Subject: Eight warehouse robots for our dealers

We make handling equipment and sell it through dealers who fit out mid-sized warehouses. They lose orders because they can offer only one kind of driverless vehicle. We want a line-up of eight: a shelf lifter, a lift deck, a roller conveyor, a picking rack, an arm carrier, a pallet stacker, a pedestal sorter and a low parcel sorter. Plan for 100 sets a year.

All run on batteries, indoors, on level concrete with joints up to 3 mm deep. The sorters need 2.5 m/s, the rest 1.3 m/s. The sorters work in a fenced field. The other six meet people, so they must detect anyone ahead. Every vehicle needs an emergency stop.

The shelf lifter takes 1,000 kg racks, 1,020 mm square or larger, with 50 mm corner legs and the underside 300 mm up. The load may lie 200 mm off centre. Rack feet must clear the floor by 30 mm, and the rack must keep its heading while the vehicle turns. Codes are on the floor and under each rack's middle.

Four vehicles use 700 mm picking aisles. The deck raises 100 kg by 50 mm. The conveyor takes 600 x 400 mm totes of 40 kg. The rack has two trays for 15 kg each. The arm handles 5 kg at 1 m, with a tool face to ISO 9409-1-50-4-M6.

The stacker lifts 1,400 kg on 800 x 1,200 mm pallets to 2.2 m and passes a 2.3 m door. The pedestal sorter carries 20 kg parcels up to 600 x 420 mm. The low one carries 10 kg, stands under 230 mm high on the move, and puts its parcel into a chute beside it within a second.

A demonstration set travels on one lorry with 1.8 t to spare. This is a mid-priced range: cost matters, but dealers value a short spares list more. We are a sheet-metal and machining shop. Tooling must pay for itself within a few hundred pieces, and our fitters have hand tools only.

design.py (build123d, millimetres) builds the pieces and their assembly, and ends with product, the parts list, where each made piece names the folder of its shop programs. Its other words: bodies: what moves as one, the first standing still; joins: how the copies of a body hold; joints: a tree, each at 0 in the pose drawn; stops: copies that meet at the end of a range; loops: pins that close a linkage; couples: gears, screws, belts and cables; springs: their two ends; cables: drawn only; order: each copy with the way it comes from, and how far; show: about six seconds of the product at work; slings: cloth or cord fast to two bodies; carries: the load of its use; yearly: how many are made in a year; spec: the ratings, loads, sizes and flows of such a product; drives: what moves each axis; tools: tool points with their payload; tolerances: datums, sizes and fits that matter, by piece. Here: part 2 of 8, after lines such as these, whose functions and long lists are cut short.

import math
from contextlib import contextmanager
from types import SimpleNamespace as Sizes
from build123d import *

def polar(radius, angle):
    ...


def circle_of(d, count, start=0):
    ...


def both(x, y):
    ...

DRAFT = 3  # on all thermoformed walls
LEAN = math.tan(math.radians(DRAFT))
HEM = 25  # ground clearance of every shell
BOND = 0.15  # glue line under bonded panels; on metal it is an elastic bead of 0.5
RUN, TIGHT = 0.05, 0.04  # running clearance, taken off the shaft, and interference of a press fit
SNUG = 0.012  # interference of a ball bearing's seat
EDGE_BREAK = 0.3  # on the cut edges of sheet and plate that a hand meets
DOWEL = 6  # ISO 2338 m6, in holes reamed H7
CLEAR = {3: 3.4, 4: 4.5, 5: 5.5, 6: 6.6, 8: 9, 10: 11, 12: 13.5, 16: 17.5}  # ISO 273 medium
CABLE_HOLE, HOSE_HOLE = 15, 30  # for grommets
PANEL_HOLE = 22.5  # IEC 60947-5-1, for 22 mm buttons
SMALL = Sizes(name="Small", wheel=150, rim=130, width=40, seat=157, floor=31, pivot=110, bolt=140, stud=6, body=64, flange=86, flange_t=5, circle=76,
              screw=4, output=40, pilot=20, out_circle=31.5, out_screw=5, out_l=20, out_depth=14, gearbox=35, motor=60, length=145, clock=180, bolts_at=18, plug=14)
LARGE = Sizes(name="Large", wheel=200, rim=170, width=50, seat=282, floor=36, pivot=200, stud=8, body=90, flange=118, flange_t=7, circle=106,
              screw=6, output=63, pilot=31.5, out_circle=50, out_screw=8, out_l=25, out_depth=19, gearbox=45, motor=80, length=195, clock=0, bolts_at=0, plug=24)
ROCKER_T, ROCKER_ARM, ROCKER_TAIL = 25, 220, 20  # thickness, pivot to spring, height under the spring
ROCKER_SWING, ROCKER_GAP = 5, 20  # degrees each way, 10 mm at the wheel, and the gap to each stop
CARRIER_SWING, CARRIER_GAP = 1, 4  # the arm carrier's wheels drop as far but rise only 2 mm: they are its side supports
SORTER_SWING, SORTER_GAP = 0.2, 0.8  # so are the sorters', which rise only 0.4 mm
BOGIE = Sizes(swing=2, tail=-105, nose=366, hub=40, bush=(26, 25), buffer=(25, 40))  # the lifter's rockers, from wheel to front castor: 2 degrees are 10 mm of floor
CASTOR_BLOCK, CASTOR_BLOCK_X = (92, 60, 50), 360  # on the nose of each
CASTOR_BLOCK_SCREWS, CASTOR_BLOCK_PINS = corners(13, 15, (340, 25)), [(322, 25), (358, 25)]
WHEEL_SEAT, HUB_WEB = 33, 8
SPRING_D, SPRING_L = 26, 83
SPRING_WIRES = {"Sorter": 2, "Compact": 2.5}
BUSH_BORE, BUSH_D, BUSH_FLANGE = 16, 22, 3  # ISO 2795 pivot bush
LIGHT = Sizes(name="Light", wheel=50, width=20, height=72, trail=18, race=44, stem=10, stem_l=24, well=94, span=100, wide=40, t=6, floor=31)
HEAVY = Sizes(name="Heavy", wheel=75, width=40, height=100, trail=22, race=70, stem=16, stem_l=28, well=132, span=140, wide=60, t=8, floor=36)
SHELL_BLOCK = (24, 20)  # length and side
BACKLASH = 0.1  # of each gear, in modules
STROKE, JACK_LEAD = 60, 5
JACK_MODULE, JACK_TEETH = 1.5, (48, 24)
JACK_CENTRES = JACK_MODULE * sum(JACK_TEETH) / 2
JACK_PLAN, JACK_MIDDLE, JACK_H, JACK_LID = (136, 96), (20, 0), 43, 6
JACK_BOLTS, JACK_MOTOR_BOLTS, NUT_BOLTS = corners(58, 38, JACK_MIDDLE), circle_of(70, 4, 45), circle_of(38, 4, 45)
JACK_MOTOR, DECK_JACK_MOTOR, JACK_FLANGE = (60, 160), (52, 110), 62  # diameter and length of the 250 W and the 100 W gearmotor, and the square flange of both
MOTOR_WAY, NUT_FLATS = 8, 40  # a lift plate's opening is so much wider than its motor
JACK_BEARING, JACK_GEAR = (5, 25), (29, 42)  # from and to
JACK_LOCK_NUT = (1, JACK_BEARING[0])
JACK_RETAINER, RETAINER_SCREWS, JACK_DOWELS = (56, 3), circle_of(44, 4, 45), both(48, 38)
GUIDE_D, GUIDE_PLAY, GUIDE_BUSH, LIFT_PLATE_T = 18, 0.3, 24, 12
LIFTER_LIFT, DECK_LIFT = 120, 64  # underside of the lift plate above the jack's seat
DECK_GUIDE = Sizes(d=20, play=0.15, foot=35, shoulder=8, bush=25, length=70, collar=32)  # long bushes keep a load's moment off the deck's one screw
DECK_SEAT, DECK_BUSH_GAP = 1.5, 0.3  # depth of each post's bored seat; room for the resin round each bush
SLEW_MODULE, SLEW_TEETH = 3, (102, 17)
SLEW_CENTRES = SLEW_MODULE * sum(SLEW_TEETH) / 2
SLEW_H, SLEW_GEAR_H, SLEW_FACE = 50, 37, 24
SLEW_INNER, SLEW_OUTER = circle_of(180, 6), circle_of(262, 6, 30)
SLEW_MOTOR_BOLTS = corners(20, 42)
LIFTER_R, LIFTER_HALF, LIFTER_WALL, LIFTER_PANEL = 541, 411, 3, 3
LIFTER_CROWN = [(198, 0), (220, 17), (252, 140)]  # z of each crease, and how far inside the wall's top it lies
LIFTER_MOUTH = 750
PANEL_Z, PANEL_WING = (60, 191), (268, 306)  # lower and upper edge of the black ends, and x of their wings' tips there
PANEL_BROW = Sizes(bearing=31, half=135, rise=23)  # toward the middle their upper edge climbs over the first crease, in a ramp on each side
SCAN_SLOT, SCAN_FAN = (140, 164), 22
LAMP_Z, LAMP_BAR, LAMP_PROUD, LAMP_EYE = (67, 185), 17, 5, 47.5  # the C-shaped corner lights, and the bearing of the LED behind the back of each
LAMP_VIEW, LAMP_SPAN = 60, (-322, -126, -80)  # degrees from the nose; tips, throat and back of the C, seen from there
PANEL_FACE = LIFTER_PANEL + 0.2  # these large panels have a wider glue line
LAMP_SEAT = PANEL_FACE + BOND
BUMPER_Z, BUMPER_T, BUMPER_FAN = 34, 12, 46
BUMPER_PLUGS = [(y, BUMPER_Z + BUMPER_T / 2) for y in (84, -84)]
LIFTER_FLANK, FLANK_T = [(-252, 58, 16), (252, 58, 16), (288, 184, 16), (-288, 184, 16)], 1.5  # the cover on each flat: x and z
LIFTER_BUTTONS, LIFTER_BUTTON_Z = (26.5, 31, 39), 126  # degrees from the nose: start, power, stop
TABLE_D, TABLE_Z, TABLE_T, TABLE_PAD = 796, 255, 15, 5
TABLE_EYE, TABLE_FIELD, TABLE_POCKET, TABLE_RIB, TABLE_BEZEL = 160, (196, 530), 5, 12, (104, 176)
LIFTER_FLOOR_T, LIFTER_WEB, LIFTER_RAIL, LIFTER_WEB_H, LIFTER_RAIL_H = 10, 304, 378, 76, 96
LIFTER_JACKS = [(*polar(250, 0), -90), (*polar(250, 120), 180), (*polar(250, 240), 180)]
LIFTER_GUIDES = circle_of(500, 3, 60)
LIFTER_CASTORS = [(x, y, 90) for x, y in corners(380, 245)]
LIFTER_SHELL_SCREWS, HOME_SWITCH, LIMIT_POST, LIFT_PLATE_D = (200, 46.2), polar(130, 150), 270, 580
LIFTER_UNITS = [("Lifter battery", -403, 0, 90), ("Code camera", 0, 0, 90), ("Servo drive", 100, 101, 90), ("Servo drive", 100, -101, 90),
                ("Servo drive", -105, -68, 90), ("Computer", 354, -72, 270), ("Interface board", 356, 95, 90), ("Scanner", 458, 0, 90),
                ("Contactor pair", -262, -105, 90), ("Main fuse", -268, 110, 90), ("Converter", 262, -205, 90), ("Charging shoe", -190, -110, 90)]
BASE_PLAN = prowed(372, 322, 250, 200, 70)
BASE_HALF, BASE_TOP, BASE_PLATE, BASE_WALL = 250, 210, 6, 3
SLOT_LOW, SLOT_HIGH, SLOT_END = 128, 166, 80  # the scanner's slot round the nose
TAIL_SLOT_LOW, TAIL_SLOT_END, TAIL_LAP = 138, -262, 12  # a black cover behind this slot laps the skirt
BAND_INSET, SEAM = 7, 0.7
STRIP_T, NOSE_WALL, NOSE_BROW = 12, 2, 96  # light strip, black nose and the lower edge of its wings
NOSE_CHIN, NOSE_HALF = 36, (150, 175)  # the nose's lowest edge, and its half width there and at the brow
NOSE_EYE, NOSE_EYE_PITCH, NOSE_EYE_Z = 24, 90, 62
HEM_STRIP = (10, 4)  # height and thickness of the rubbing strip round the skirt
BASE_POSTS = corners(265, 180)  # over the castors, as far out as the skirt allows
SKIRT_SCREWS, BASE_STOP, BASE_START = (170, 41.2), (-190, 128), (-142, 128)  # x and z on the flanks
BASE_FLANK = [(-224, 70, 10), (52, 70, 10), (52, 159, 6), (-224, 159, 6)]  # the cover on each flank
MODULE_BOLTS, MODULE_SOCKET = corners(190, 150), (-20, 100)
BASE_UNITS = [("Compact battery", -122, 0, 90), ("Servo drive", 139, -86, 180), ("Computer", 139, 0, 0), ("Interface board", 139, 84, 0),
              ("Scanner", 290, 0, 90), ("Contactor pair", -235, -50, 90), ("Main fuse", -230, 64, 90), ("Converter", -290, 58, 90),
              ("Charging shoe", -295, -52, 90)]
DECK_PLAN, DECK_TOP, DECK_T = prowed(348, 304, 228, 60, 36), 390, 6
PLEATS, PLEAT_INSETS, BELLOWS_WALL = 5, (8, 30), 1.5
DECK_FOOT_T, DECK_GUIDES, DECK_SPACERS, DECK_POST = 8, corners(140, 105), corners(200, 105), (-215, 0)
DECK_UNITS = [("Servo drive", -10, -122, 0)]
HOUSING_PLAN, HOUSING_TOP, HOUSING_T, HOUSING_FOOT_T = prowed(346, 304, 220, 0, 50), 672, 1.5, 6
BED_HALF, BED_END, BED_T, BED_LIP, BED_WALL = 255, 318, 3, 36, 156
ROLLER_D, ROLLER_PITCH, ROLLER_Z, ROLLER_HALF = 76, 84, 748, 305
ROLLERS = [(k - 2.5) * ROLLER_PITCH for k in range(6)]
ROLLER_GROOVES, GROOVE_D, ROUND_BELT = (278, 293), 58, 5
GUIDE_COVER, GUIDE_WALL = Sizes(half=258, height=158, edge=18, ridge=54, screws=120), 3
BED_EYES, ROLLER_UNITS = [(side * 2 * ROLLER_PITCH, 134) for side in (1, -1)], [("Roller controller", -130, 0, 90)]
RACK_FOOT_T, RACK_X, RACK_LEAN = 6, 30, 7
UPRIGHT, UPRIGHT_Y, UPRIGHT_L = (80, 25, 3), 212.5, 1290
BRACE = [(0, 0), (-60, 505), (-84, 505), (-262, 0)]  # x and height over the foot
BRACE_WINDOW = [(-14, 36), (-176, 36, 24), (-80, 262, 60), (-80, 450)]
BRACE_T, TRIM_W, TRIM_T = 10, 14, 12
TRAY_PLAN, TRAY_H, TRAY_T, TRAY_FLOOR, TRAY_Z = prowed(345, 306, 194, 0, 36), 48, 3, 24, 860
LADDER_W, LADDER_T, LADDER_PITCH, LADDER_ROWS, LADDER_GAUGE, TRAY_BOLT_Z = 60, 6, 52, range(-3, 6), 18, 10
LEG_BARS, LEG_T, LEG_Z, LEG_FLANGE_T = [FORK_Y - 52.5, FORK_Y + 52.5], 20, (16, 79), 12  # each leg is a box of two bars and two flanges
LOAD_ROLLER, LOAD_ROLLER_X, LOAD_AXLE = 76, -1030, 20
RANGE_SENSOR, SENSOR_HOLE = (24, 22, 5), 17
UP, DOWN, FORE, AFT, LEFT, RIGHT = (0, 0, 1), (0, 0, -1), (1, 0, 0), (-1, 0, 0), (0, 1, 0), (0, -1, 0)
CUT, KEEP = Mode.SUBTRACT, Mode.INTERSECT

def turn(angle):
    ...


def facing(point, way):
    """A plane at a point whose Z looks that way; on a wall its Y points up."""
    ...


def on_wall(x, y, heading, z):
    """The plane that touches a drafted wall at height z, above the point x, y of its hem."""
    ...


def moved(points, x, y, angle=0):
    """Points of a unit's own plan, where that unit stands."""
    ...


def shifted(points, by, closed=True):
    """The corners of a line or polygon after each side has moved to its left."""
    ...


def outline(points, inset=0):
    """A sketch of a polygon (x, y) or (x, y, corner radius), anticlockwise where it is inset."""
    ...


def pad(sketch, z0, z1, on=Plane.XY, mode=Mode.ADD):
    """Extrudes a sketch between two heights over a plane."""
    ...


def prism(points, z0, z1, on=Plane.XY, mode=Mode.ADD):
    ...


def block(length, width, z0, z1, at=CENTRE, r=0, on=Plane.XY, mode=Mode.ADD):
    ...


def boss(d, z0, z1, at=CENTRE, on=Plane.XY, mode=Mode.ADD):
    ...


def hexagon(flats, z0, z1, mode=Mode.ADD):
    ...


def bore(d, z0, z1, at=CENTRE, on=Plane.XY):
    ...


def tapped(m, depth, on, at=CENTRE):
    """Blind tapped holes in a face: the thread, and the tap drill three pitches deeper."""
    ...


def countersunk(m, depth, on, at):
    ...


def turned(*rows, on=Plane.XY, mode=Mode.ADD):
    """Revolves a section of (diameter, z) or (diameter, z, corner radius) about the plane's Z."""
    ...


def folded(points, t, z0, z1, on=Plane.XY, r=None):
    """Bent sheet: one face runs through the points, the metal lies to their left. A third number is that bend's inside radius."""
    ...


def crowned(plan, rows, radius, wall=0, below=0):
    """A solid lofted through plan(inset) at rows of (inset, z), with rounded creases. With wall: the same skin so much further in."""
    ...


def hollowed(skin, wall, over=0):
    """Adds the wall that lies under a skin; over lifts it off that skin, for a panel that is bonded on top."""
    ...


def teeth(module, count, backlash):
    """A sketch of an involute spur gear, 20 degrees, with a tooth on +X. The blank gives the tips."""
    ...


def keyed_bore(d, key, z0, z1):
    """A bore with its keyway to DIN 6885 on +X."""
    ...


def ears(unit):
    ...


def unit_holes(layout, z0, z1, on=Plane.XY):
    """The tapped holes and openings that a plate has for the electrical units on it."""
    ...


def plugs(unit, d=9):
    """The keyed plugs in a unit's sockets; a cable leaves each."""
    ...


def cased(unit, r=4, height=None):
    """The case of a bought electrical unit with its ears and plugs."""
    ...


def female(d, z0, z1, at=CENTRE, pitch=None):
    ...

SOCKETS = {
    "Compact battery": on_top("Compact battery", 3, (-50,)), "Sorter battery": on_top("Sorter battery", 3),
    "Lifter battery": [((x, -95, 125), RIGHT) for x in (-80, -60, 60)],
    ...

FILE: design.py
# ---- Wheel drives. Z is the axle and points outward, X points to the rocker's pivot.


def wheel_motor(size, unit):
    with BuildPart() as case:
        turned((0, -size.gearbox), (size.body, -size.gearbox), (size.body, -size.flange_t), (size.flange, -size.flange_t), (size.flange, 0),
               (size.body - RUN, 0), (size.body - RUN, ROCKER_T), (size.body - 2, ROCKER_T + 1), (size.output + 0.6, ROCKER_T + 1), (size.output + 0.6, 10), (0, 10))
        bore(CLEAR[size.screw], -size.flange_t, 0, circle_of(size.circle, 4, -size.bolts_at))
        block(size.motor, size.motor, -size.length, -size.gearbox, r=size.motor / 6)
        plugs(unit, size.plug)
    return case.part


def wheel_output(size):
    with BuildPart() as flange:
        turned((0, 10.3), (size.output, 10.3), (size.output, WHEEL_SEAT), (size.pilot - RUN, WHEEL_SEAT), (size.pilot - RUN, WHEEL_SEAT + 5),
               (size.pilot - 2, WHEEL_SEAT + 6), (0, WHEEL_SEAT + 6))
        bore(size.out_screw, WHEEL_SEAT - size.out_depth, WHEEL_SEAT, circle_of(size.out_circle, 4))
    return flange.part


def wheel_hub(size):
    with BuildPart() as hub:
        turned((size.pilot + 1, 0), (size.rim - 2, 0), (size.rim, 1), (size.rim, size.width - 1), (size.rim - 2, size.width), (size.rim - 14, size.width),
               (size.rim - 20, HUB_WEB + 3), (size.rim - 26, HUB_WEB), (size.pilot, HUB_WEB), (size.pilot, 0.5))
        bore(CLEAR[size.out_screw], 0, HUB_WEB, circle_of(size.out_circle, 4))
    return hub.part


def tyre(size):
    with BuildPart() as band:
        seat = size.rim + BOND  # bonded to the hub
        turned((seat, 0), (size.wheel - 6, 0), (size.wheel, 3), (size.wheel, size.width - 3), (size.wheel - 6, size.width), (seat, size.width))
    return band.part


def make_small_wheel_motor():
    return wheel_motor(SMALL, "Compact wheel motor")


def make_small_wheel_flange():
    return wheel_output(SMALL)


def make_lifter_wheel_motor():
    return wheel_motor(LARGE, "Lifter wheel motor")


def make_lifter_wheel_flange():
    return wheel_output(LARGE)


def make_small_wheel_hub():
    return wheel_hub(SMALL)


def make_large_wheel_hub():
    return wheel_hub(LARGE)


def make_small_tyre():
    return tyre(SMALL)


def make_large_tyre():
    return tyre(LARGE)


def make_small_rocker():
    size = SMALL
    eye, tail, half = size.flange / 2 + 2, size.pivot - ROCKER_ARM, ROCKER_TAIL / 2
    upper = [(size.pivot + 19, 19, 14), (eye / 2, eye, 20), (-eye / 2, eye, 20), (-eye - 14, half, 12), (tail - 15, half, 3)]
    with BuildPart() as arm:
        prism(upper + [(x, -y, r) for x, y, r in upper[::-1]], 0, ROCKER_T)
        bore(size.body, 0, ROCKER_T)
        bore(BUSH_D, 0, ROCKER_T, [(size.pivot, 0)])
        tapped(size.screw, 13, facing((0, 0, 0), DOWN), circle_of(size.circle, 4, size.bolts_at))
        bore(14, -half, half, [(tail, ROCKER_T / 2)], Plane.XZ)  # the spring bolt passes
    return arm.part


def over_stop(x, z):
    """The height of the bogie's underside over its axle, where it meets an edge at x, z at the end of its swing."""
    return z - LARGE.wheel / 2 + round(abs(x - LARGE.pivot) * math.tan(math.radians(BOGIE.swing)), 1)


def make_large_rocker():
    """The lifter's bogie, with Y up. All its holes go through, so it serves on both sides."""
    eye, pivot, tail, (buffer, high) = LARGE.flange / 2 + 2, LARGE.pivot, BOGIE.tail, BOGIE.buffer
    heel, arch = over_stop(tail - buffer / 2, LARGE.floor + high), over_stop(LIFTER_WEB + 3, LARGE.floor + LIFTER_WEB_H)
    with BuildPart() as arm:  # its tail stops on a buffer, its arch on the frame's web
        prism([(BOGIE.nose, eye, 8), (-eye / 2, eye, 20), (-eye - 14, 14, 12), (tail - 18, 14, 3), (tail - 18, heel, 3), (-eye - 14, heel, 12), (-eye / 2, -eye, 20), (eye / 2, -eye, 20),
               (eye + 14, -36, 20), (pivot + 30, -36, 20), (LIFTER_WEB - 20, arch, 8), (LIFTER_WEB + 14, arch, 8), (LIFTER_WEB + 14, 0, 3), (BOGIE.nose, 0, 3)], 0, ROCKER_T)
        bore(LARGE.body, 0, ROCKER_T)
        bore(BOGIE.hub, 0, ROCKER_T, [(pivot, 0)])
        bore(LARGE.screw, 0, ROCKER_T, circle_of(LARGE.circle, 4))
        bore(CLEAR[8], 0, ROCKER_T, CASTOR_BLOCK_SCREWS)
        bore(DOWEL, 0, ROCKER_T, CASTOR_BLOCK_PINS)
    return arm.part


def bogie_hub_half():
    """The hub and its two bushes lie between two blocks, on the same axle as the stacker's load rollers."""
    return leg_half() - LEG_T - BUSH_FLANGE - 0.5


def make_bogie_hub():
    half, seat, d, inner = bogie_hub_half(), ROCKER_T / 2, BOGIE.hub, BOGIE.bush[0]
    with BuildPart() as hub:  # its length takes the wheel's side forces
        turned((inner + 1, -half), (d - 4, -half), (d - 3, 0.5 - half), (d - 3, -seat - 3), (d + TIGHT, -seat), (d + TIGHT, seat), (d + 8, seat), (d + 8, seat + 4), (d - 3, seat + 8),
               (d - 3, half - 0.5), (d - 4, half), (inner + 1, half), (inner, half - 0.5), (inner, 0.5 - half))
    return hub.part


def make_bogie_bush():
    return guide_bush(LOAD_AXLE + RUN, *BOGIE.bush, 32)


def make_castor_block():
    length, width, height = CASTOR_BLOCK
    x, y, _ = LIFTER_CASTORS[0]
    with BuildPart() as bar:  # drawn like the bogie; it is turned over for the other side
        block(length, height, -width, 0, [(CASTOR_BLOCK_X, height / 2)])
        bore(HEAVY.stem, -height, 0, [(x, y - LARGE.seat)], Plane.XZ)
        tapped(8, 17, Plane.XY, CASTOR_BLOCK_SCREWS)
        for pin in CASTOR_BLOCK_PINS:
            turned((0, -15.7), (DOWEL - 0.2, -14), (DOWEL, -14), (DOWEL, 0), (0, 0), on=Plane((*pin, 0)), mode=CUT)
    return bar.part


def pivot_block(size, width, t, hole):
    with BuildPart() as post:
        block(width, t, size.floor - size.wheel / 2, width / 2)
        bore(hole, -t / 2, t / 2, on=Plane.XZ)
    return post.part


def make_small_pivot_block():
    return pivot_block(SMALL, 40, 25, 12)


def make_large_pivot_block():
    return pivot_block(LARGE, 45, LEG_T, LOAD_AXLE)


def make_pivot_bush():
    with BuildPart() as bush:
        turned((BUSH_BORE, -BUSH_FLANGE), (28, -BUSH_FLANGE), (28, 0), (BUSH_D + TIGHT, 0), (BUSH_D + TIGHT, ROCKER_T - 0.5), (BUSH_D - 1, ROCKER_T), (BUSH_BORE, ROCKER_T))
    return bush.part


def shoulder_screw(d, length, m, thread, head, key):
    with BuildPart() as screw:  # head to ISO 7379
        turned((0, -thread), (m, -thread), (m, 0), (d - RUN, 0), (d - RUN, length), (head, length), (head, length + 0.7 * d), (0, length + 0.7 * d))
        hexagon(key, length + 0.3 * d, length + d, CUT)
    return screw.part


def make_pivot_screw():
    return shoulder_screw(BUSH_BORE, ROCKER_T + BUSH_FLANGE + 0.25, 12, 18, 24, 8)


def make_small_spring_bolt():
    return shoulder_screw(10, SMALL.bolt, SMALL.stud, SMALL.stud, 16, 5)


def spring_cap(gap):
    with BuildPart() as cap:  # its sleeve guides the spring and is the rocker's upper stop
        turned((10.2, gap), (17, gap), (18, gap + 0.5), (18, SPRING_L), (SPRING_D, SPRING_L), (SPRING_D, SPRING_L + 3), (10.2, SPRING_L + 3))
    return cap.part


def make_spring_cap():
    return spring_cap(ROCKER_GAP)


def make_carrier_spring_cap():
    return spring_cap(CARRIER_GAP)


def make_sorter_spring_cap():
    return spring_cap(SORTER_GAP)


def wheel_spring(kind):
    with BuildPart() as spring:
        boss(SPRING_D, 0, SPRING_L)
        bore(SPRING_D - 2 * SPRING_WIRES[kind], 0, SPRING_L)
    return spring.part


def make_sorter_wheel_spring():
    return wheel_spring("Sorter")


def make_compact_wheel_spring():
    return wheel_spring("Compact")


def make_small_buffer():
    height = SMALL.wheel / 2 - SMALL.floor - ROCKER_TAIL / 2 - ROCKER_GAP
    with BuildPart() as rubber:
        turned((10, 0), (24, 0), (24, height - 3), (20, height), (10, height))
    return rubber.part


def make_large_buffer():
    d, height = BOGIE.buffer
    with BuildPart() as rubber:
        boss(d, 0, height)
        boss(LARGE.stud, -LIFTER_FLOOR_T, 0)
    return rubber.part


def spring_bolts(size):
    return both(size.pivot - ROCKER_ARM, size.seat + ROCKER_T / 2)


# ---- Castors, drawn standing on the floor


def castor_stem(size):
    with BuildPart() as stem:
        boss(size.race, size.height - 12, size.height - 5)
        hexagon(2 * size.stem, size.height - 5, size.height)
        boss(size.stem, size.height, size.height + size.stem_l)
    return stem.part


def castor_fork(size):
    top, axle, half = size.height - 12.3, size.wheel / 2, size.width / 2 + 0.5
    with BuildPart() as fork:
        prism([(size.race / 3, top), (-size.race / 2, top), (-size.trail - 12, axle - 9), (-size.trail + 8, axle - 9)], -half - 3, half + 3, Plane.XZ)
        block(4 * size.wheel, 2 * half, 0, top - 4, mode=CUT)
        boss(size.race, top - 4, top)
        boss(8, -half - 5, half + 5, [(-size.trail, axle)], Plane.XZ)
    return fork.part


def castor_wheel(size):
    half = size.width / 2
    with BuildPart() as wheel:
        turned((8.2, -half), (size.wheel - 4, -half), (size.wheel, 2 - half), (size.wheel, half - 2), (size.wheel - 4, half), (8.2, half),
               on=facing((-size.trail, 0, size.wheel / 2), LEFT))
    return wheel.part


def castor_bridge(size):
    half, top = size.span / 2, size.height
    with BuildPart() as bridge:
        folded([(-half, size.floor), (-half, top), (half, top), (half, size.floor)], size.t, -size.wide / 2, size.wide / 2, Plane.XZ, 1.25 * size.t)
        bore(CLEAR[size.stem], top, top + size.t)
    return bridge.part


def make_light_castor_stem():
    return castor_stem(LIGHT)


def make_light_castor_fork():
    return castor_fork(LIGHT)


def make_light_castor_wheel():
    return castor_wheel(LIGHT)


def make_light_castor_bridge():
    return castor_bridge(LIGHT)


def make_heavy_castor_stem():
    return castor_stem(HEAVY)


def make_heavy_castor_fork():
    return castor_fork(HEAVY)


def make_heavy_castor_wheel():
    return castor_wheel(HEAVY)


def make_heavy_castor_bridge():
    return castor_bridge(HEAVY)


def make_castor_nut():
    with BuildPart() as nut:
        hexagon(24, 0, 14.8)
        bore(HEAVY.stem, 0, 14.8)
    return nut.part


# ---- Screw jack


def make_jack_case():
    with BuildPart() as case:
        block(*JACK_PLAN, 0, JACK_H, [JACK_MIDDLE], r=10)
        bore(80, JACK_BEARING[1], JACK_H)
        bore(46, JACK_BEARING[1], JACK_H, [(JACK_CENTRES, 0)])
        bore(32, JACK_BEARING[0], JACK_H)  # H7, for the pair of bearings 7201
        bore(27, 0, JACK_H)
        bore(CLEAR[6], 0, JACK_H, JACK_BOLTS)
        bore(DOWEL, JACK_H - 10, JACK_H, JACK_DOWELS)
        tapped(3, 8, Plane.XY.offset(JACK_BEARING[1]), RETAINER_SCREWS)
    return case.part


def make_jack_retainer():
    d, t = JACK_RETAINER
    with BuildPart() as retainer:  # it holds the bearing down when a load far off centre pulls on the screw
        boss(d, 0, t)
        bore(27, 0, t)
        countersunk(3, t, Plane.XY.offset(t), RETAINER_SCREWS)
    return retainer.part


def make_jack_lid():
    top = JACK_H + JACK_LID
    with BuildPart() as lid:
        block(*JACK_PLAN, JACK_H, top, [JACK_MIDDLE], r=10)
        bore(18, JACK_H, top)
        bore(40.2, JACK_H, top, [(JACK_CENTRES, 0)])
        bore(4, JACK_H, top, moved(JACK_MOTOR_BOLTS, JACK_CENTRES, 0))
        bore(CLEAR[6], JACK_H, top, JACK_BOLTS)
        bore(DOWEL, JACK_H, top, JACK_DOWELS)  # they set the gears' centres
    return lid.part


def jack_gear_blank():
    tip, (low, top) = JACK_MODULE * (JACK_TEETH[0] + 2), JACK_GEAR
    return [(12, JACK_BEARING[1]), (18, JACK_BEARING[1]), (20, low), (tip, low), (tip, top), (13, top), (12, top - 0.5)]


def jack_pinion_blank():
    tip, (low, top) = JACK_MODULE * (JACK_TEETH[1] + 2), JACK_GEAR
    return [(12, low), (tip, low), (tip, top), (13, top), (12, top - 0.5)]


def spur_gear(blank, module, count, key=None):
    low, top = min(z for _, z in blank) - 1, max(z for _, z in blank) + 1
    with BuildPart() as gear:
        turned(*blank)
        pad(teeth(module, count, BACKLASH * module), low, top, mode=KEEP)
        if key:
            keyed_bore(blank[0][0], key, low, top)
    return gear.part


def make_jack_gear():
    return spur_gear(jack_gear_blank(), JACK_MODULE, JACK_TEETH[0], 4)


def make_jack_pinion():
    return spur_gear(jack_pinion_blank(), JACK_MODULE, JACK_TEETH[1], 4)


def make_jack_bearing_outer_ring():
    with BuildPart() as ring:
        boss(32 + SNUG, *JACK_BEARING)
        bore(19.2, *JACK_BEARING)
        bore(26, JACK_BEARING[0], JACK_BEARING[0] + 0.5)  # the seal lies back
    return ring.part


def make_jack_bearing_inner_ring():
    with BuildPart() as ring:
        boss(19, *JACK_BEARING)
        bore(12, *JACK_BEARING)
    return ring.part


def ball_screw(lift):
    with BuildPart() as screw:
        turned((0, 1), (12, 1), (12, JACK_GEAR[1]), (16, JACK_GEAR[1]), (16, lift + STROKE + 35), (14, lift + STROKE + 36), (0, lift + STROKE + 36))
        block(7.5, 3.95, JACK_GEAR[0] + 1, JACK_GEAR[1] - 1, [(3.75, 0)])  # key 4 x 4
    return screw.part


def make_lifter_ball_screw():
    return ball_screw(LIFTER_LIFT)


def make_deck_ball_screw():
    return ball_screw(DECK_LIFT)


def make_ball_nut():
    with BuildPart() as nut:  # DIN 69051
        turned((16.2, -10), (48, -10), (48, 0), (28, 0), (28, 31), (26, 32), (16.2, 32))
        block(NUT_FLATS, 50, -10, 32, mode=KEEP)
        bore(5, -10, 0, NUT_BOLTS)
    return nut.part


def make_jack_lock_nut():
    with BuildPart() as nut:
        hexagon(16, *JACK_LOCK_NUT)
        bore(12, 0, JACK_H)
    return nut.part


def jack_gearmotor(piece, d, length):
    brake = length - 26
    with BuildPart() as case:
        turned((12.4, -3), (39, -3), (40, -2.5), (40, 0), (d, 0), (d, brake), (d - 4, brake), (d - 4, length - 2), (d - 8, length), (0, length), (0, 10), (12.4, 10))
        block(JACK_FLANGE, JACK_FLANGE, 0, 5, r=5)
        bore(12.4, 0, 5)
        bore(CLEAR[4], 0, 5, JACK_MOTOR_BOLTS)
        plugs(piece, 8)
    return case.part


def make_jack_motor():
    return jack_gearmotor("Jack motor", *JACK_MOTOR)


def make_deck_jack_motor():
    return jack_gearmotor("Deck jack motor", *DECK_JACK_MOTOR)


def make_jack_motor_shaft():
    low = JACK_GEAR[0] - JACK_H - JACK_LID
    with BuildPart() as shaft:
        turned((0, low), (11, low), (12 - RUN / 2, low + 0.5), (12 - RUN / 2, 9.7), (0, 9.7))
        block(7.5, 3.95, low + 1, low + 12, [(3.75, 0)])
    return shaft.part


def guide_post(lift, d, foot, shoulder, sunk=0):
    top = lift + LIFT_PLATE_T + STROKE + 4
    with BuildPart() as post:  # its shoulder and the stop screw on its top are the lift's hard stops
        turned((0, -sunk), (foot - 1, -sunk), (foot, 0.5 - sunk), (foot, shoulder), (d, shoulder), (d, top - 1), (round(d) - 2, top), (0, top))
        tapped(8, 17, facing((0, 0, -sunk), DOWN))
        tapped(8, 17, Plane.XY.offset(top))
    return post.part


def make_lifter_guide_post():
    return guide_post(LIFTER_LIFT, GUIDE_D - GUIDE_PLAY, 30, LIFTER_LIFT - 4)


def make_deck_guide_post():
    return guide_post(DECK_LIFT, DECK_GUIDE.d - DECK_GUIDE.play, DECK_GUIDE.foot - RUN, DECK_GUIDE.shoulder, DECK_SEAT)


def guide_bush(inner, outer, length, collar):
    with BuildPart() as bush:
        turned((inner, 3 - length), (outer - 1, 3 - length), (outer + TIGHT, 3.5 - length), (outer + TIGHT, 0), (collar, 0), (collar, 3), (inner, 3))
    return bush.part


def make_guide_bush():
    return guide_bush(GUIDE_D, GUIDE_BUSH, 18, 30)


def make_deck_guide_bush():
    return guide_bush(DECK_GUIDE.d, DECK_GUIDE.bush, DECK_GUIDE.length, DECK_GUIDE.collar)


def make_stop_screw():
    with BuildPart() as screw:
        turned((0, -14), (8, -14), (8, 0), (26, 0), (26, 3), (14, 3), (8, 7.4), (0, 7.4))
        hexagon(5, 4, 8, CUT)
    return screw.part


# ---- Slewing drive


def make_slewing_ring_inner():
    with BuildPart() as ring:
        turned((145, 0), (220, 0), (220, SLEW_H - 4), (145, SLEW_H - 4))
        bore(8, 0, 20, SLEW_INNER)
    return ring.part


def make_slewing_ring_outer():
    with BuildPart() as ring:
        turned((220.4, 4), (290, 4), (290, SLEW_H), (232 - RUN, SLEW_H), (232 - RUN, SLEW_H + 3), (220.4, SLEW_H + 3))
        bore(8, SLEW_H - 20, SLEW_H, SLEW_OUTER)
        bore(14, 4, 12, [HOME_SWITCH])  # the home mark
    return ring.part


def ring_gear_blank():
    tip, top = SLEW_MODULE * (SLEW_TEETH[0] + 2), SLEW_H + SLEW_GEAR_H
    return [(232, SLEW_H + 1), (234, SLEW_H), (tip, SLEW_H), (tip, SLEW_H + SLEW_FACE), (286, SLEW_H + SLEW_FACE), (284, top), (232, top)]


def slewing_pinion_blank():
    tip = SLEW_MODULE * (SLEW_TEETH[1] + 2)
    return [(20, SLEW_H + 0.5), (21, SLEW_H), (tip, SLEW_H), (tip, SLEW_H + SLEW_FACE), (20, SLEW_H + SLEW_FACE)]


def make_ring_gear():
    cut_teeth = spur_gear(ring_gear_blank(), SLEW_MODULE, SLEW_TEETH[0])
    with BuildPart() as gear:
        add(cut_teeth)
        bore(CLEAR[8], SLEW_H, SLEW_H + SLEW_GEAR_H, SLEW_OUTER)
    return gear.part


def make_slewing_pinion():
    return spur_gear(slewing_pinion_blank(), SLEW_MODULE, SLEW_TEETH[1], 6)


def make_slewing_motor():
    with BuildPart() as case:
        block(62, 100, -8, 0, r=6)
        bore(CLEAR[6], -8, 0, SLEW_MOTOR_BOLTS)
        block(62, 62, -70, 0, r=6)
        block(60, 60, 31, 170, [(0, -38)], r=10, on=Plane.YZ)
        turned((0, 0), (60, 0), (60, 10), (46, 14), (46, SLEW_H + 9), (20.4, SLEW_H + 9), (20.4, LIFT_PLATE_T), (0, LIFT_PLATE_T))
        plugs("Slewing motor", 14)
    return case.part

def make_slewing_motor_shaft():
    top = SLEW_H + SLEW_FACE
    with BuildPart() as shaft:
        turned((0, 0.3), (20 - RUN / 2, 0.3), (20 - RUN / 2, top - 1), (18, top), (0, top))
        block(12.5, 5.95, SLEW_H + 2, top - 2, [(6.25, 0)])  # key 6 x 6
    return shaft.part


def slewing_holes(z0, z1, on, eye):
    """What a plate needs for the slewing ring at the plane's origin and its motor on -X."""
    bore(eye, z0, z1, on=on)
    bore(CLEAR[8], z0, z1, SLEW_INNER, on)
    bore(60.3, z0, z1, [(-SLEW_CENTRES, 0)], on)
    bore(6, z0, z1, moved(SLEW_MOTOR_BOLTS, -SLEW_CENTRES, 0, 90), on)


# ---- Shelf lifter


def flatted(radius, half, crown, blend, wall, below):
    """A drafted round body with a crown of creases and, at half, two flats, rounded where they meet."""
    top = radius - (crown[0][0] - HEM) * LEAN
    line = [(radius + below * LEAN, HEM - below), *((top - inset, z) for z, inset in crown), (0, crown[-1][0])]
    line = shifted(line, wall, closed=False)
    with BuildPart() as body:
        turned((0, line[0][1]), *((2 * r, z, blend + 4 - wall) if 0 < k < len(line) - 1 else (2 * r, z) for k, (r, z) in enumerate(line)),
               on=Plane(turn(90)))
        if half:
            flat = half - wall / math.cos(math.radians(DRAFT))
            prism([(side * (flat - rise * LEAN), HEM + rise) for side, rise in ((1, -100), (1, 400), (-1, 400), (-1, -100))], -700, 700, Plane.YZ, KEEP)
            flats = [f for f in body.faces().filter_by(GeomType.PLANE) if abs(f.normal_at().Y) > 0.9]
            fillet([e for f in flats for e in f.edges() if e.center().Z > line[0][1] + 1], blend - wall)
    return body.part


def lifter_skin(wall=0, below=0):
    return flatted(LIFTER_R, LIFTER_HALF, LIFTER_CROWN, 14, wall, below)


def round_wall(radius, angle, z):
    return on_wall(*polar(radius, angle), angle, z)


def lifter_shell_seats():
    x, z = LIFTER_SHELL_SCREWS
    return flanks(LIFTER_HALF, x, z) + flanks(LIFTER_HALF, -x, z)


def scan_slot_path():
    """The centre of the 80 mm disc cutter that opens the scanner's slot."""
    radius = LIFTER_R + 18
    return [polar(radius + 40, -SCAN_FAN), *(polar(radius, SCAN_FAN * k / 80) for k in range(-80, 81)), polar(radius + 40, SCAN_FAN)]


def lifter_front_openings():
    path = scan_slot_path()
    with BuildSketch() as slot:
        SlotArc(Edge.make_three_point_arc(path[1], path[len(path) // 2], path[-2]), 80)
    pad(slot.sketch, *SCAN_SLOT, mode=CUT)
    for angle in LIFTER_BUTTONS:
        bore(PANEL_HOLE, -8, 6, on=round_wall(LIFTER_R, angle, LIFTER_BUTTON_Z))


def make_lifter_floor():
    low, top = LARGE.floor - LIFTER_FLOOR_T, LARGE.floor
    with BuildPart() as floor:
        boss(2 * LIFTER_R - 20, low, top)
        block(1200, 2 * LIFTER_HALF - 20, low, top, mode=KEEP)
        block(176, 106, low, top, both(0, 319), r=8, mode=CUT)  # wheel wells
        bore(HEAVY.well, low, top, [c[:2] for c in LIFTER_CASTORS])
        bore(LARGE.stud, low, top, both(BOGIE.tail, LARGE.seat + ROCKER_T / 2))
        bore(6, low, top, [p for jack in LIFTER_JACKS for p in moved(JACK_BOLTS, *jack)])
        bore(CLEAR[8], low, top, LIFTER_GUIDES)  # the posts are set to their bushes
        unit_holes(LIFTER_UNITS, low, top)
    return floor.part


def make_lifter_web():
    with BuildPart() as web:
        block(2 * LIFTER_RAIL - 6, LIFTER_WEB_H, -3, 3, [(0, LIFTER_WEB_H / 2)])
        block(90, 34, -3, 3, [(x, LIFTER_WEB_H / 2) for x in (-280, -140, 140, 280)], r=16, mode=CUT)  # cable ways
    return web.part


def make_lifter_rail():
    with BuildPart() as rail:
        block(2 * LIFTER_WEB + 30, LIFTER_RAIL_H, -3, 3, [(0, LIFTER_RAIL_H / 2)])
        bore(30, -3, 3, [(side * LARGE.pivot, LARGE.wheel / 2 - LARGE.floor) for side in (1, -1)])  # the bogie's axle and its screw pass
    return rail.part


def make_limit_switch_post():
    return switch_post(LIFTER_LIFT)


def limit_holes(lift):
    return [(0, lift + LIFT_PLATE_T / 2 + rise) for rise in (0, STROKE)]


def switch_post(lift):
    height = lift + STROKE + 24
    with BuildPart() as post:
        block(36, height, -3, 3, [(0, height / 2)])
        bore(12, -3, 3, limit_holes(lift))  # M12 x 1
    return post.part


def make_lifter_lift_plate():
    t = LIFT_PLATE_T
    with BuildPart() as plate:
        prism([(*p, 30) for p in circle_of(LIFT_PLATE_D, 6)], 0, t)
        slewing_holes(0, t, Plane.XY, 44)
        for jack in LIFTER_JACKS:
            bore(28.4, 0, t, [jack[:2]])
            bore(CLEAR[5], 0, t, moved(NUT_BOLTS, *jack))
            bore(JACK_MOTOR[0] + MOTOR_WAY, 0, t, moved([(JACK_CENTRES + 2, 0)], *jack))
        bore(GUIDE_BUSH, 0, t, LIFTER_GUIDES)
        bore(12, 0, t, [HOME_SWITCH])  # M12 x 1
        bore(5, 0, t, moved(ears("Code camera"), 0, 0, 90))
    return plate.part


def make_turntable(edge=EDGE_BREAK):
    with BuildSketch() as pocket:
        Circle(TABLE_FIELD[1] / 2)
        Circle(TABLE_FIELD[0] / 2, mode=CUT)
        add(outline([(0, 0), polar(TABLE_D, 0), polar(TABLE_D, 60)], TABLE_RIB / 2), mode=KEEP)
        fillet(pocket.vertices(), 10)
    with BuildPart() as table:
        boss(TABLE_D, 0, TABLE_T)
        bore(TABLE_EYE, 0, TABLE_T)
        for k in range(6):
            pad(turn(60 * k) * pocket.sketch, TABLE_T - TABLE_POCKET, TABLE_T, mode=CUT)
        if edge:
            low, *_, top = table.faces().sort_by(Axis.Z)
            chamfer(low.edges() + top.edges(), edge)
        bore(CLEAR[8], 0, TABLE_T, SLEW_OUTER)
    return table.part


def make_turntable_pad():
    with BuildPart() as rubber:
        boss(TABLE_D, 0, TABLE_PAD)
        bore(TABLE_FIELD[1] + 14, 0, TABLE_PAD)
        pad(outline([(0, 0), polar(TABLE_D, -15), polar(TABLE_D, 15)], 3), 0, TABLE_PAD, mode=KEEP)
    return rubber.part


def make_turntable_bezel():
    (throat, rim), plug = TABLE_BEZEL, TABLE_EYE - 0.4
    with BuildPart() as bezel:  # the funnel through which the camera reads the rack
        turned((throat, -12), (plug - 2, -12), (plug, -11), (plug, 0), (rim, 0), (rim, 2), (rim - 2, 3), (plug - 4, 3), (throat, -10))
    return bezel.part


def make_lifter_shell():
    with BuildPart() as shell:
        hollowed(lifter_skin, LIFTER_WALL)
        bore(LIFTER_MOUTH, 0, TABLE_Z)
        lifter_front_openings()
        for seat in lifter_shell_seats():
            bore(CLEAR[5], -8, 1, on=seat)
        for angle in (LAMP_EYE, -LAMP_EYE, 180 + LAMP_EYE, 180 - LAMP_EYE):
            bore(7, -8, 1, on=round_wall(LIFTER_R, angle, LIFTER_BUTTON_Z))
        bore(9, -LIFTER_R, LIFTER_R, BUMPER_PLUGS, Plane.YZ)
    return shell.part


def lifter_end_panel():
    (low, top), (x0, x1), ramp = PANEL_Z, PANEL_WING, PANEL_BROW
    brow = top + ramp.rise
    hollowed(lifter_skin, LIFTER_PANEL, PANEL_FACE)
    prism([(x0, low), (600, low), (600, brow), (x1, brow), (x1, top)], -500, 500, Plane.XZ, KEEP)
    for side in (1, -1):
        edge = [(-2 * ramp.half, brow + ramp.rise / 2), (ramp.half, top), (600, top), (600, TABLE_Z)]
        prism([(side * y, z) for y, z in edge], 0, 600, facing((0, 0, 0), (*polar(1, side * ramp.bearing), 0)), CUT)
        bore(7, -1, 6, on=round_wall(LIFTER_R, side * LAMP_EYE, LIFTER_BUTTON_Z))


def make_lifter_front_panel():
    with BuildPart() as panel:
        lifter_end_panel()
        lifter_front_openings()
    return panel.part


def make_lifter_rear_panel():
    with BuildPart() as panel:
        lifter_end_panel()
    return panel.part


def right_lamp_skin(wall=0, below=0):
    return lifter_skin(wall, below).rotate(Axis.Z, LAMP_VIEW)


def left_lamp_skin(wall=0, below=0):
    return right_lamp_skin(wall, below).mirror(Plane.XZ)


def corner_light(skin, side):
    """Drawn along X, as it leaves its mould."""
    (low, top), (tips, throat, back) = LAMP_Z, (side * y for y in LAMP_SPAN)
    letter = outline([(tips, low), (back, low, 8), (back, top, 8), (tips, top), (tips, top - LAMP_BAR), (throat, top - LAMP_BAR - 4, 10),
                      (throat, low + LAMP_BAR + 4, 10), (tips, low + LAMP_BAR)])
    with BuildPart() as lens:
        hollowed(skin, LAMP_PROUD, LAMP_SEAT + LAMP_PROUD)
        extrude(Plane.YZ.offset(420) * letter, amount=150, dir=FORE, taper=0.6, mode=KEEP)
    return lens.part


def make_corner_light_left():
    return corner_light(left_lamp_skin, 1)


def make_corner_light_right():
    return corner_light(right_lamp_skin, -1)


def make_lifter_bumper():
    inner = 2 * (LIFTER_R - (BUMPER_Z - HEM) * LEAN + BOND)
    with BuildPart() as strip:
        boss(2 * LIFTER_R + 12, BUMPER_Z, BUMPER_Z + BUMPER_T)
        bore(inner, 0, 100)
        prism([(0, 0), polar(1000, -BUMPER_FAN), polar(1000, BUMPER_FAN)], 0, 100, mode=KEEP)
        for point, way in SOCKETS["Lifter bumper"]:
            boss(7, -15, 0, on=facing(point, way))
    return strip.part


def make_lifter_side_cover():
    with BuildPart() as cover:
        prism([(x, z - HEM, r) for x, z, r in LIFTER_FLANK], 0, FLANK_T)
    return cover.part


def make_radio():
    with BuildPart() as radio:
        block(60, 22, 0, 7, r=3)
        plugs("Radio", 7)
    return radio.part


# ---- Compact base


def base_plan(inset):
    return outline(BASE_PLAN, inset)


def base_inset(z):
    return (z - HEM) * LEAN


def flanks(half, x, z):
    return [on_wall(x, side * half, side * 90, z) for side in (1, -1)]


def skirt_seats():
    x, z = SKIRT_SCREWS
    return flanks(BASE_HALF, x, z) + flanks(BASE_HALF, -x, z)


def nose_eyes():
    """The three air inlets low in the nose."""
    (tip, _, radius), (corner, half, _) = BASE_PLAN[:2]
    slant = math.atan((tip - corner) / half)
    for side in (1, 0, -1):
        back = NOSE_EYE_PITCH * math.tan(slant) if side else radius / math.cos(slant) - radius
        bore(NOSE_EYE, -6, 6, on=on_wall(tip - back, side * NOSE_EYE_PITCH, side * math.degrees(slant), NOSE_EYE_Z))


def skirt_skin(wall=0, below=0):
    return crowned(base_plan, [(0, HEM), (base_inset(SLOT_HIGH + 15), SLOT_HIGH + 15)], 12, wall, below)


def nose_skin(wall=0, below=0):
    return crowned(base_plan, [(0, HEM), (base_inset(SLOT_LOW + 4), SLOT_LOW + 4)], 4, wall, below)


def band_skin(wall=0, below=0):
    low, top = SLOT_HIGH + STRIP_T + 2 * BOND, BASE_TOP - BASE_PLATE
    return crowned(base_plan, [(BAND_INSET, low), (BAND_INSET + (top - 10 - low) * LEAN, top - 10), (22, top)], 7, wall, below)


def make_compact_floor():
    top = SMALL.floor
    with BuildPart() as floor:
        pad(base_plan(8), HEM, top)
        block(150, 200, HEM, top, both(0, 248), r=8, mode=CUT)  # wheel wells
        bore(LIGHT.well, HEM, top, BASE_POSTS)
        bore(SMALL.stud, HEM, top, spring_bolts(SMALL))
        unit_holes(BASE_UNITS, HEM, top)
    return floor.part


def make_compact_post():
    low, top = LIGHT.height + LIGHT.t, BASE_TOP - BASE_PLATE
    seat = top - BASE_WALL - SEAM
    with BuildPart() as post:  # it is the castor's nut; its neck passes the band, so no screw clamps plastic
        turned((0, low), (24, low), (25, low + 0.5), (25, seat), (16, seat), (16, top - 0.5), (15, top), (0, top))
        tapped(10, 21, facing((0, 0, low), DOWN))
        tapped(8, 17, Plane.XY.offset(top))
        bore(6.5, -13, 13, [(0, low + 36)], Plane.XZ)  # for a tommy bar
    return post.part


def make_compact_skirt():
    with BuildPart() as skirt:
        hollowed(skirt_skin, BASE_WALL)
        prism([(400, SLOT_LOW), (SLOT_END, SLOT_LOW), (SLOT_END - 10, SLOT_HIGH - SEAM), (TAIL_SLOT_END + 8, SLOT_HIGH - SEAM), (TAIL_SLOT_END, TAIL_SLOT_LOW),
               (-400, TAIL_SLOT_LOW), (-400, BASE_TOP), (400, BASE_TOP)], -300, 300, Plane.XZ, CUT)
        for seat in skirt_seats():
            bore(CLEAR[5], -6, 1, on=seat)
        for seat in flanks(BASE_HALF, *BASE_STOP):
            bore(PANEL_HOLE, -6, 1, on=seat)
        bore(PANEL_HOLE, -6, 1, on=flanks(BASE_HALF, *BASE_START)[0])
        nose_eyes()
    return skirt.part


def flank_cover(side, buttons):
    with BuildPart() as cover:
        prism([(-side * x, z - HEM, r) for x, z, r in BASE_FLANK], 0, FLANK_T)
        for d, (x, z) in buttons:
            bore(d, 0, FLANK_T, [(-side * x, z - HEM)])
    return cover.part


def make_left_flank_cover():
    return flank_cover(1, [(46, BASE_STOP), (29, BASE_START)])


def make_right_flank_cover():
    return flank_cover(-1, [(46, BASE_STOP)])


def make_compact_nose():
    chin, brow = NOSE_HALF
    with BuildPart() as nose:  # its top is the floor of the scanner's slot
        hollowed(nose_skin, NOSE_WALL, NOSE_WALL + BOND)
        prism([(chin, NOSE_CHIN), (brow, NOSE_BROW), (300, NOSE_BROW), (300, BASE_TOP), (-300, BASE_TOP), (-300, NOSE_BROW), (-brow, NOSE_BROW),
               (-chin, NOSE_CHIN)], SLOT_END + 2, 400, Plane.YZ, KEEP)
        block(108, 106, SLOT_LOW, BASE_TOP, [BASE_UNITS[4][1:3]], r=26, mode=CUT)  # for the scanner
        bore(28, SLOT_LOW, BASE_TOP, BASE_POSTS)
        nose_eyes()
    return nose.part


def make_tail_cover():
    with BuildPart() as cover:
        hollowed(skirt_skin, NOSE_WALL, -BASE_WALL - BOND)
        block(200, 600, TAIL_SLOT_LOW - TAIL_LAP, SLOT_HIGH - SEAM, [(TAIL_SLOT_END + 2 * TAIL_LAP - 100, 0)], mode=KEEP)
    return cover.part


def make_hem_strip():
    height, t = HEM_STRIP
    with BuildPart() as strip:
        hollowed(skirt_skin, t, t + BOND)
        block(800, 600, HEM + SEAM, HEM + SEAM + height, mode=KEEP)
        block(400, SEAM, 0, BASE_TOP, [(-200, 0)], mode=CUT)  # its ends butt at the tail
    return strip.part


def make_light_strip():
    with BuildPart() as strip:  # one half of the ring
        pad(base_plan(BAND_INSET - 1), -STRIP_T / 2, STRIP_T / 2)
        pad(base_plan(22), -STRIP_T, STRIP_T, mode=CUT)
        block(800, 300, -STRIP_T, STRIP_T, [(0, 150.2)], mode=KEEP)
    return strip.part


def make_compact_band():
    with BuildPart() as band:
        hollowed(band_skin, BASE_WALL)
        block(440, 340, SLOT_HIGH, BASE_TOP, r=20, mode=CUT)
        bore(18, SLOT_HIGH, BASE_TOP, BASE_POSTS)
    return band.part


def make_compact_top_plate():
    low = BASE_TOP - BASE_PLATE
    with BuildPart() as plate:
        pad(base_plan(25), low, BASE_TOP)
        countersunk(8, BASE_PLATE, Plane.XY.offset(BASE_TOP), BASE_POSTS)
        bore(6, low, BASE_TOP, MODULE_BOLTS)
        bore(25, low, BASE_TOP, [MODULE_SOCKET])  # M25 x 1.5
        block(220, 230, low, BASE_TOP, [(-165, 0)], r=30, mode=CUT)  # hand hole under the module, over the battery's plugs and the fuse
    return plate.part


def make_module_socket():
    with BuildPart() as socket:
        turned((0, -20), (22, -20), (22, -10), (25, -10), (25, 22), (0, 22))
        hexagon(30, 0, 5)
    return socket.part


# ---- Lift deck


def make_deck_foot():
    t = DECK_FOOT_T
    with BuildPart() as foot:
        block(460, 336, 0, t, r=20)
        module_holes(t)
        bore(6, 0, t, JACK_BOLTS)
        countersunk(8, t, facing((0, 0, 0), DOWN), DECK_GUIDES)
        bore(DECK_GUIDE.foot, t - DECK_SEAT, t, DECK_GUIDES)  # milled in one setting after welding and left bare: they centre the posts and stand them parallel
        unit_holes(DECK_UNITS, 0, t)
    return foot.part


def module_holes(t):
    """What the foot of every module needs to sit on the compact base."""
    bore(CLEAR[6], 0, t, MODULE_BOLTS)
    bore(44, 0, t, [MODULE_SOCKET])


def make_deck_switch_post():
    return switch_post(DECK_LIFT)


def make_deck_lift_plate():
    t = LIFT_PLATE_T
    with BuildPart() as plate:
        block(440, 264, 0, t, r=20)
        block(80, 90, 0, t, [(DECK_POST[0] - 22, 0)], r=10, mode=CUT)  # the limit switches read this edge
        bore(28.4, 0, t)
        bore(CLEAR[5], 0, t, NUT_BOLTS)
        bore(DECK_JACK_MOTOR[0] + MOTOR_WAY, 0, t, [(JACK_CENTRES + 2, 0)])
        bore(DECK_GUIDE.bush + DECK_BUSH_GAP, 0, t, DECK_GUIDES)
        bore(CLEAR[8], 0, t, DECK_SPACERS)
    return plate.part


def make_deck_spacer():
    length = DECK_TOP - DECK_T - BASE_TOP - DECK_FOOT_T - DECK_LIFT - LIFT_PLATE_T
    with BuildPart() as spacer:
        turned((0, 0), (24, 0), (25, 0.5), (25, length - 0.5), (24, length), (0, length))
        tapped(8, 17, facing((0, 0, 0), DOWN))
        tapped(8, 17, Plane.XY.offset(length))
    return spacer.part


def make_deck_plate():
    with BuildPart() as plate:
        prism(DECK_PLAN, -DECK_T, 0)
        countersunk(8, DECK_T, Plane.XY, DECK_SPACERS)
    return plate.part


def make_bellows():
    height = DECK_TOP - DECK_T - BASE_TOP
    skins = [[Pos(0, 0, height * k / (2 * PLEATS)) * outline(DECK_PLAN, PLEAT_INSETS[1 - k % 2] + wall) for k in range(2 * PLEATS + 1)] for wall in (0, BELLOWS_WALL)]
    with BuildPart() as bellows:
        loft(skins[0], ruled=True)
        loft(skins[1], ruled=True, mode=CUT)
    return bellows.part


# ---- Roller conveyor


def half_band(plan, t, z0, z1):
    """The left half of a wall of sheet round a plan, from prow to prow."""
    nose, corner = plan[:2]
    start = Vector(nose[:2]) + (Vector(corner[:2]) - Vector(nose[:2])).normalized() * t / 4
    folded([(start.X, start.Y), (*corner[:2], corner[2] - t), (-corner[0], corner[1], corner[2] - t), (-start.X, start.Y)], t, z0, z1)


def make_housing_foot():
    t = HOUSING_FOOT_T
    with BuildPart() as foot:
        pad(outline(HOUSING_PLAN, HOUSING_T + 0.1), 0, t)
        block(230, 220, 0, t, [(150, 0)], r=30, mode=CUT)
        module_holes(t)
        unit_holes(ROLLER_UNITS, 0, t)
    return foot.part


def make_housing_wall():
    with BuildPart() as wall:
        half_band(HOUSING_PLAN, HOUSING_T, BASE_TOP, HOUSING_TOP)
    return wall.part


def make_roller_bed():
    end, t = BED_END + BED_T, BED_T
    with BuildPart() as bed:
        folded([(-end, BED_WALL), (-end, 0), (end, 0), (end, BED_WALL)], t, 7 - BED_HALF, BED_HALF - 7, Plane.XZ)
        folded([(-BED_HALF, BED_LIP), (-BED_HALF, 0), (BED_HALF, 0), (BED_HALF, BED_LIP)], t, 7 - end, end - 7, Plane.YZ)
        bore(CLEAR[8], -end, end, [(y, ROLLER_Z - HOUSING_TOP) for y in ROLLERS], Plane.YZ)
        block(190, 350, 0, t, [(-150, 0), (150, 0)], r=20, mode=CUT)  # hand holes
        bore(20, 0, t, [(26 - BED_END, ROLLERS[2])])
        bore(SENSOR_HOLE, 0, end, [*BED_EYES, (0, 26)], Plane.YZ)  # the sensors look across the load, 20 above the rollers
    return bed.part


def roller_axle(half, d=14):
    """Adds an axle that is tapped M8 at both ends."""
    boss(d, -half, half)
    bore(8, half - 15, half)
    bore(8, -half, 15 - half)


def axle_threads(half):
    return female(8, half - 15, half) + female(8, -half, 15 - half)


def make_roller_axle():
    with BuildPart() as axle:
        roller_axle(BED_END)
    return axle.part


def make_motor_roller_axle():
    with BuildPart() as axle:
        roller_axle(BED_END)
        boss(46, 30 - ROLLER_HALF, 260 - ROLLER_HALF)  # motor and gearbox
        plugs("Motor roller axle", 8)
    return axle.part


def make_roller_tube():
    half, w = ROLLER_HALF, ROUND_BELT / 2 + 0.5
    grooves = [row for z in ROLLER_GROOVES for row in ((ROLLER_D, z - w - 2), (GROOVE_D, z - w), (GROOVE_D, z + w), (ROLLER_D, z + w + 2))]
    with BuildPart() as tube:
        turned((14.2, -half), (ROLLER_D, -half, 3), *grooves, (ROLLER_D, half, 3), (14.2, half), (14.2, half - 38), (ROLLER_D - 4, half - 38),
               (ROLLER_D - 4, 15 - half), (14.2, 15 - half))
    return tube.part


def make_round_belt():
    with BuildSketch() as loop:
        SlotCenterToCenter(ROLLER_PITCH, GROOVE_D + ROUND_BELT)
    with BuildSketch(Plane.YZ) as section:
        with Locations(((GROOVE_D + ROUND_BELT) / 2, 0)):
            Circle(ROUND_BELT / 2)
    with BuildPart() as belt:
        sweep(section.sketch, loop.wire())
    return belt.part


def make_roller_controller():
    with BuildPart() as case:
        cased("Roller controller")
    return case.part


def end_cover_skin(size, wall, below):
    """The cover over a conveyor's end wall, lying on its open side."""
    side, low = size.half - size.edge * LEAN, size.half + 50 * LEAN
    with BuildPart() as body:
        pad(outline([(low, -50), (side, size.edge), *[(0, size.ridge)] * (size.ridge > size.edge), (-side, size.edge), (-low, -50)], wall), -size.height, size.height, Plane.XZ)
        pad(outline([(s * (size.height / 2 - z * LEAN), z) for s, z in ((1, -90), (1, 90), (-1, 90), (-1, -90))], wall), -300, 300, Plane.YZ, KEEP)
        fillet(body.edges(), 5 - wall)
        block(600, 300, -60, -below, mode=CUT)
    return body.part


def cover_seats(size):
    z = SHELL_BLOCK[1] / 2 - 0.2 + GUIDE_WALL * LEAN
    return [facing((side * size.screws, size.height / 2 - z * LEAN, z), (0, 1, LEAN)) for side in (-1, 1)]


def end_cover(skin, size):
    with BuildPart() as cover:
        hollowed(skin, GUIDE_WALL)
        for seat in cover_seats(size):
            bore(CLEAR[5], -6, 1, on=seat)
    return cover.part


def guide_skin(wall=0, below=0):
    return end_cover_skin(GUIDE_COVER, wall, below)


def make_guide_cover():
    return end_cover(guide_skin, GUIDE_COVER)


# ---- Picking rack


def upright_x(height):
    """Where the middle of the uprights lies, so far above the foot."""
    return RACK_X - height * math.tan(math.radians(RACK_LEAN))


def ladder_x():
    return round(upright_x(TRAY_Z + TRAY_BOLT_Z - BASE_TOP - RACK_FOOT_T))


def tray_bolts():
    return [(ladder_x() + side * LADDER_GAUGE, TRAY_BOLT_Z) for side in (1, -1)]


def make_rack_foot():
    with BuildPart() as foot:
        pad(base_plan(25), 0, RACK_FOOT_T)
        block(520, 130, 0, RACK_FOOT_T, [(0, -10)], r=30, mode=CUT)
        module_holes(RACK_FOOT_T)
    return foot.part


def make_rack_upright():
    depth, width, wall = UPRIGHT
    with BuildPart() as tube:
        block(depth, width, -20, UPRIGHT_L)
        block(depth - 2 * wall, width - 2 * wall, -20, UPRIGHT_L, mode=CUT)
        block(200, 200, -50, 0, on=Plane.XY.rotated((0, RACK_LEAN, 0)), mode=CUT)
        bore(CABLE_HOLE, 0, depth, on=facing((0, 0, 20), AFT))  # the cable enters
    return tube.part


def make_rack_brace():
    back = [(upright_x(z) - UPRIGHT[0] / 2 / math.cos(math.radians(RACK_LEAN)), z) for z in (0, 600)]
    with BuildPart() as brace:
        prism(BRACE, -BRACE_T / 2, BRACE_T / 2)
        prism([(0, BRACE_WINDOW[0][1]), *BRACE_WINDOW[1:], (0, BRACE_WINDOW[-1][1])], -BRACE_T, BRACE_T, mode=CUT)
        prism([*back, (50, 600), (50, 0)], -BRACE_T, BRACE_T, mode=CUT)
        block(72, 2 * BRACE_WINDOW[0][1], -BRACE_T, BRACE_T, mode=CUT)  # clear of the upright's grommet
    return brace.part


def make_brace_trim():
    line = [(BRACE_WINDOW[0][0] - 4, BRACE_WINDOW[0][1]), *((x, z, r - TRIM_W) for x, z, r in BRACE_WINDOW[1:3]), (BRACE_WINDOW[3][0], BRACE_WINDOW[3][1] - 6)]
    with BuildPart() as trim:
        folded(line[::-1], TRIM_W, -TRIM_T / 2, TRIM_T / 2)
    return trim.part


def make_ladder_rail():
    slope, t = -math.tan(math.radians(RACK_LEAN)), LADDER_T / 2
    rows = [k * LADDER_PITCH for k in LADDER_ROWS]
    with BuildPart() as rail:
        prism([(z * slope + side * LADDER_W / 2, z) for side, z in ((1, rows[0] - 14), (1, rows[-1] + 14), (-1, rows[-1] + 14), (-1, rows[0] - 14))], -t, t)
        bore(5, -t, t, [(z * slope + side * LADDER_GAUGE, z) for z in rows for side in (1, -1)])
        block(38, 18, -t, t, [((z + LADDER_PITCH / 2) * slope, z + LADDER_PITCH / 2) for z in rows[:-1]], r=4, mode=CUT)
    return rail.part
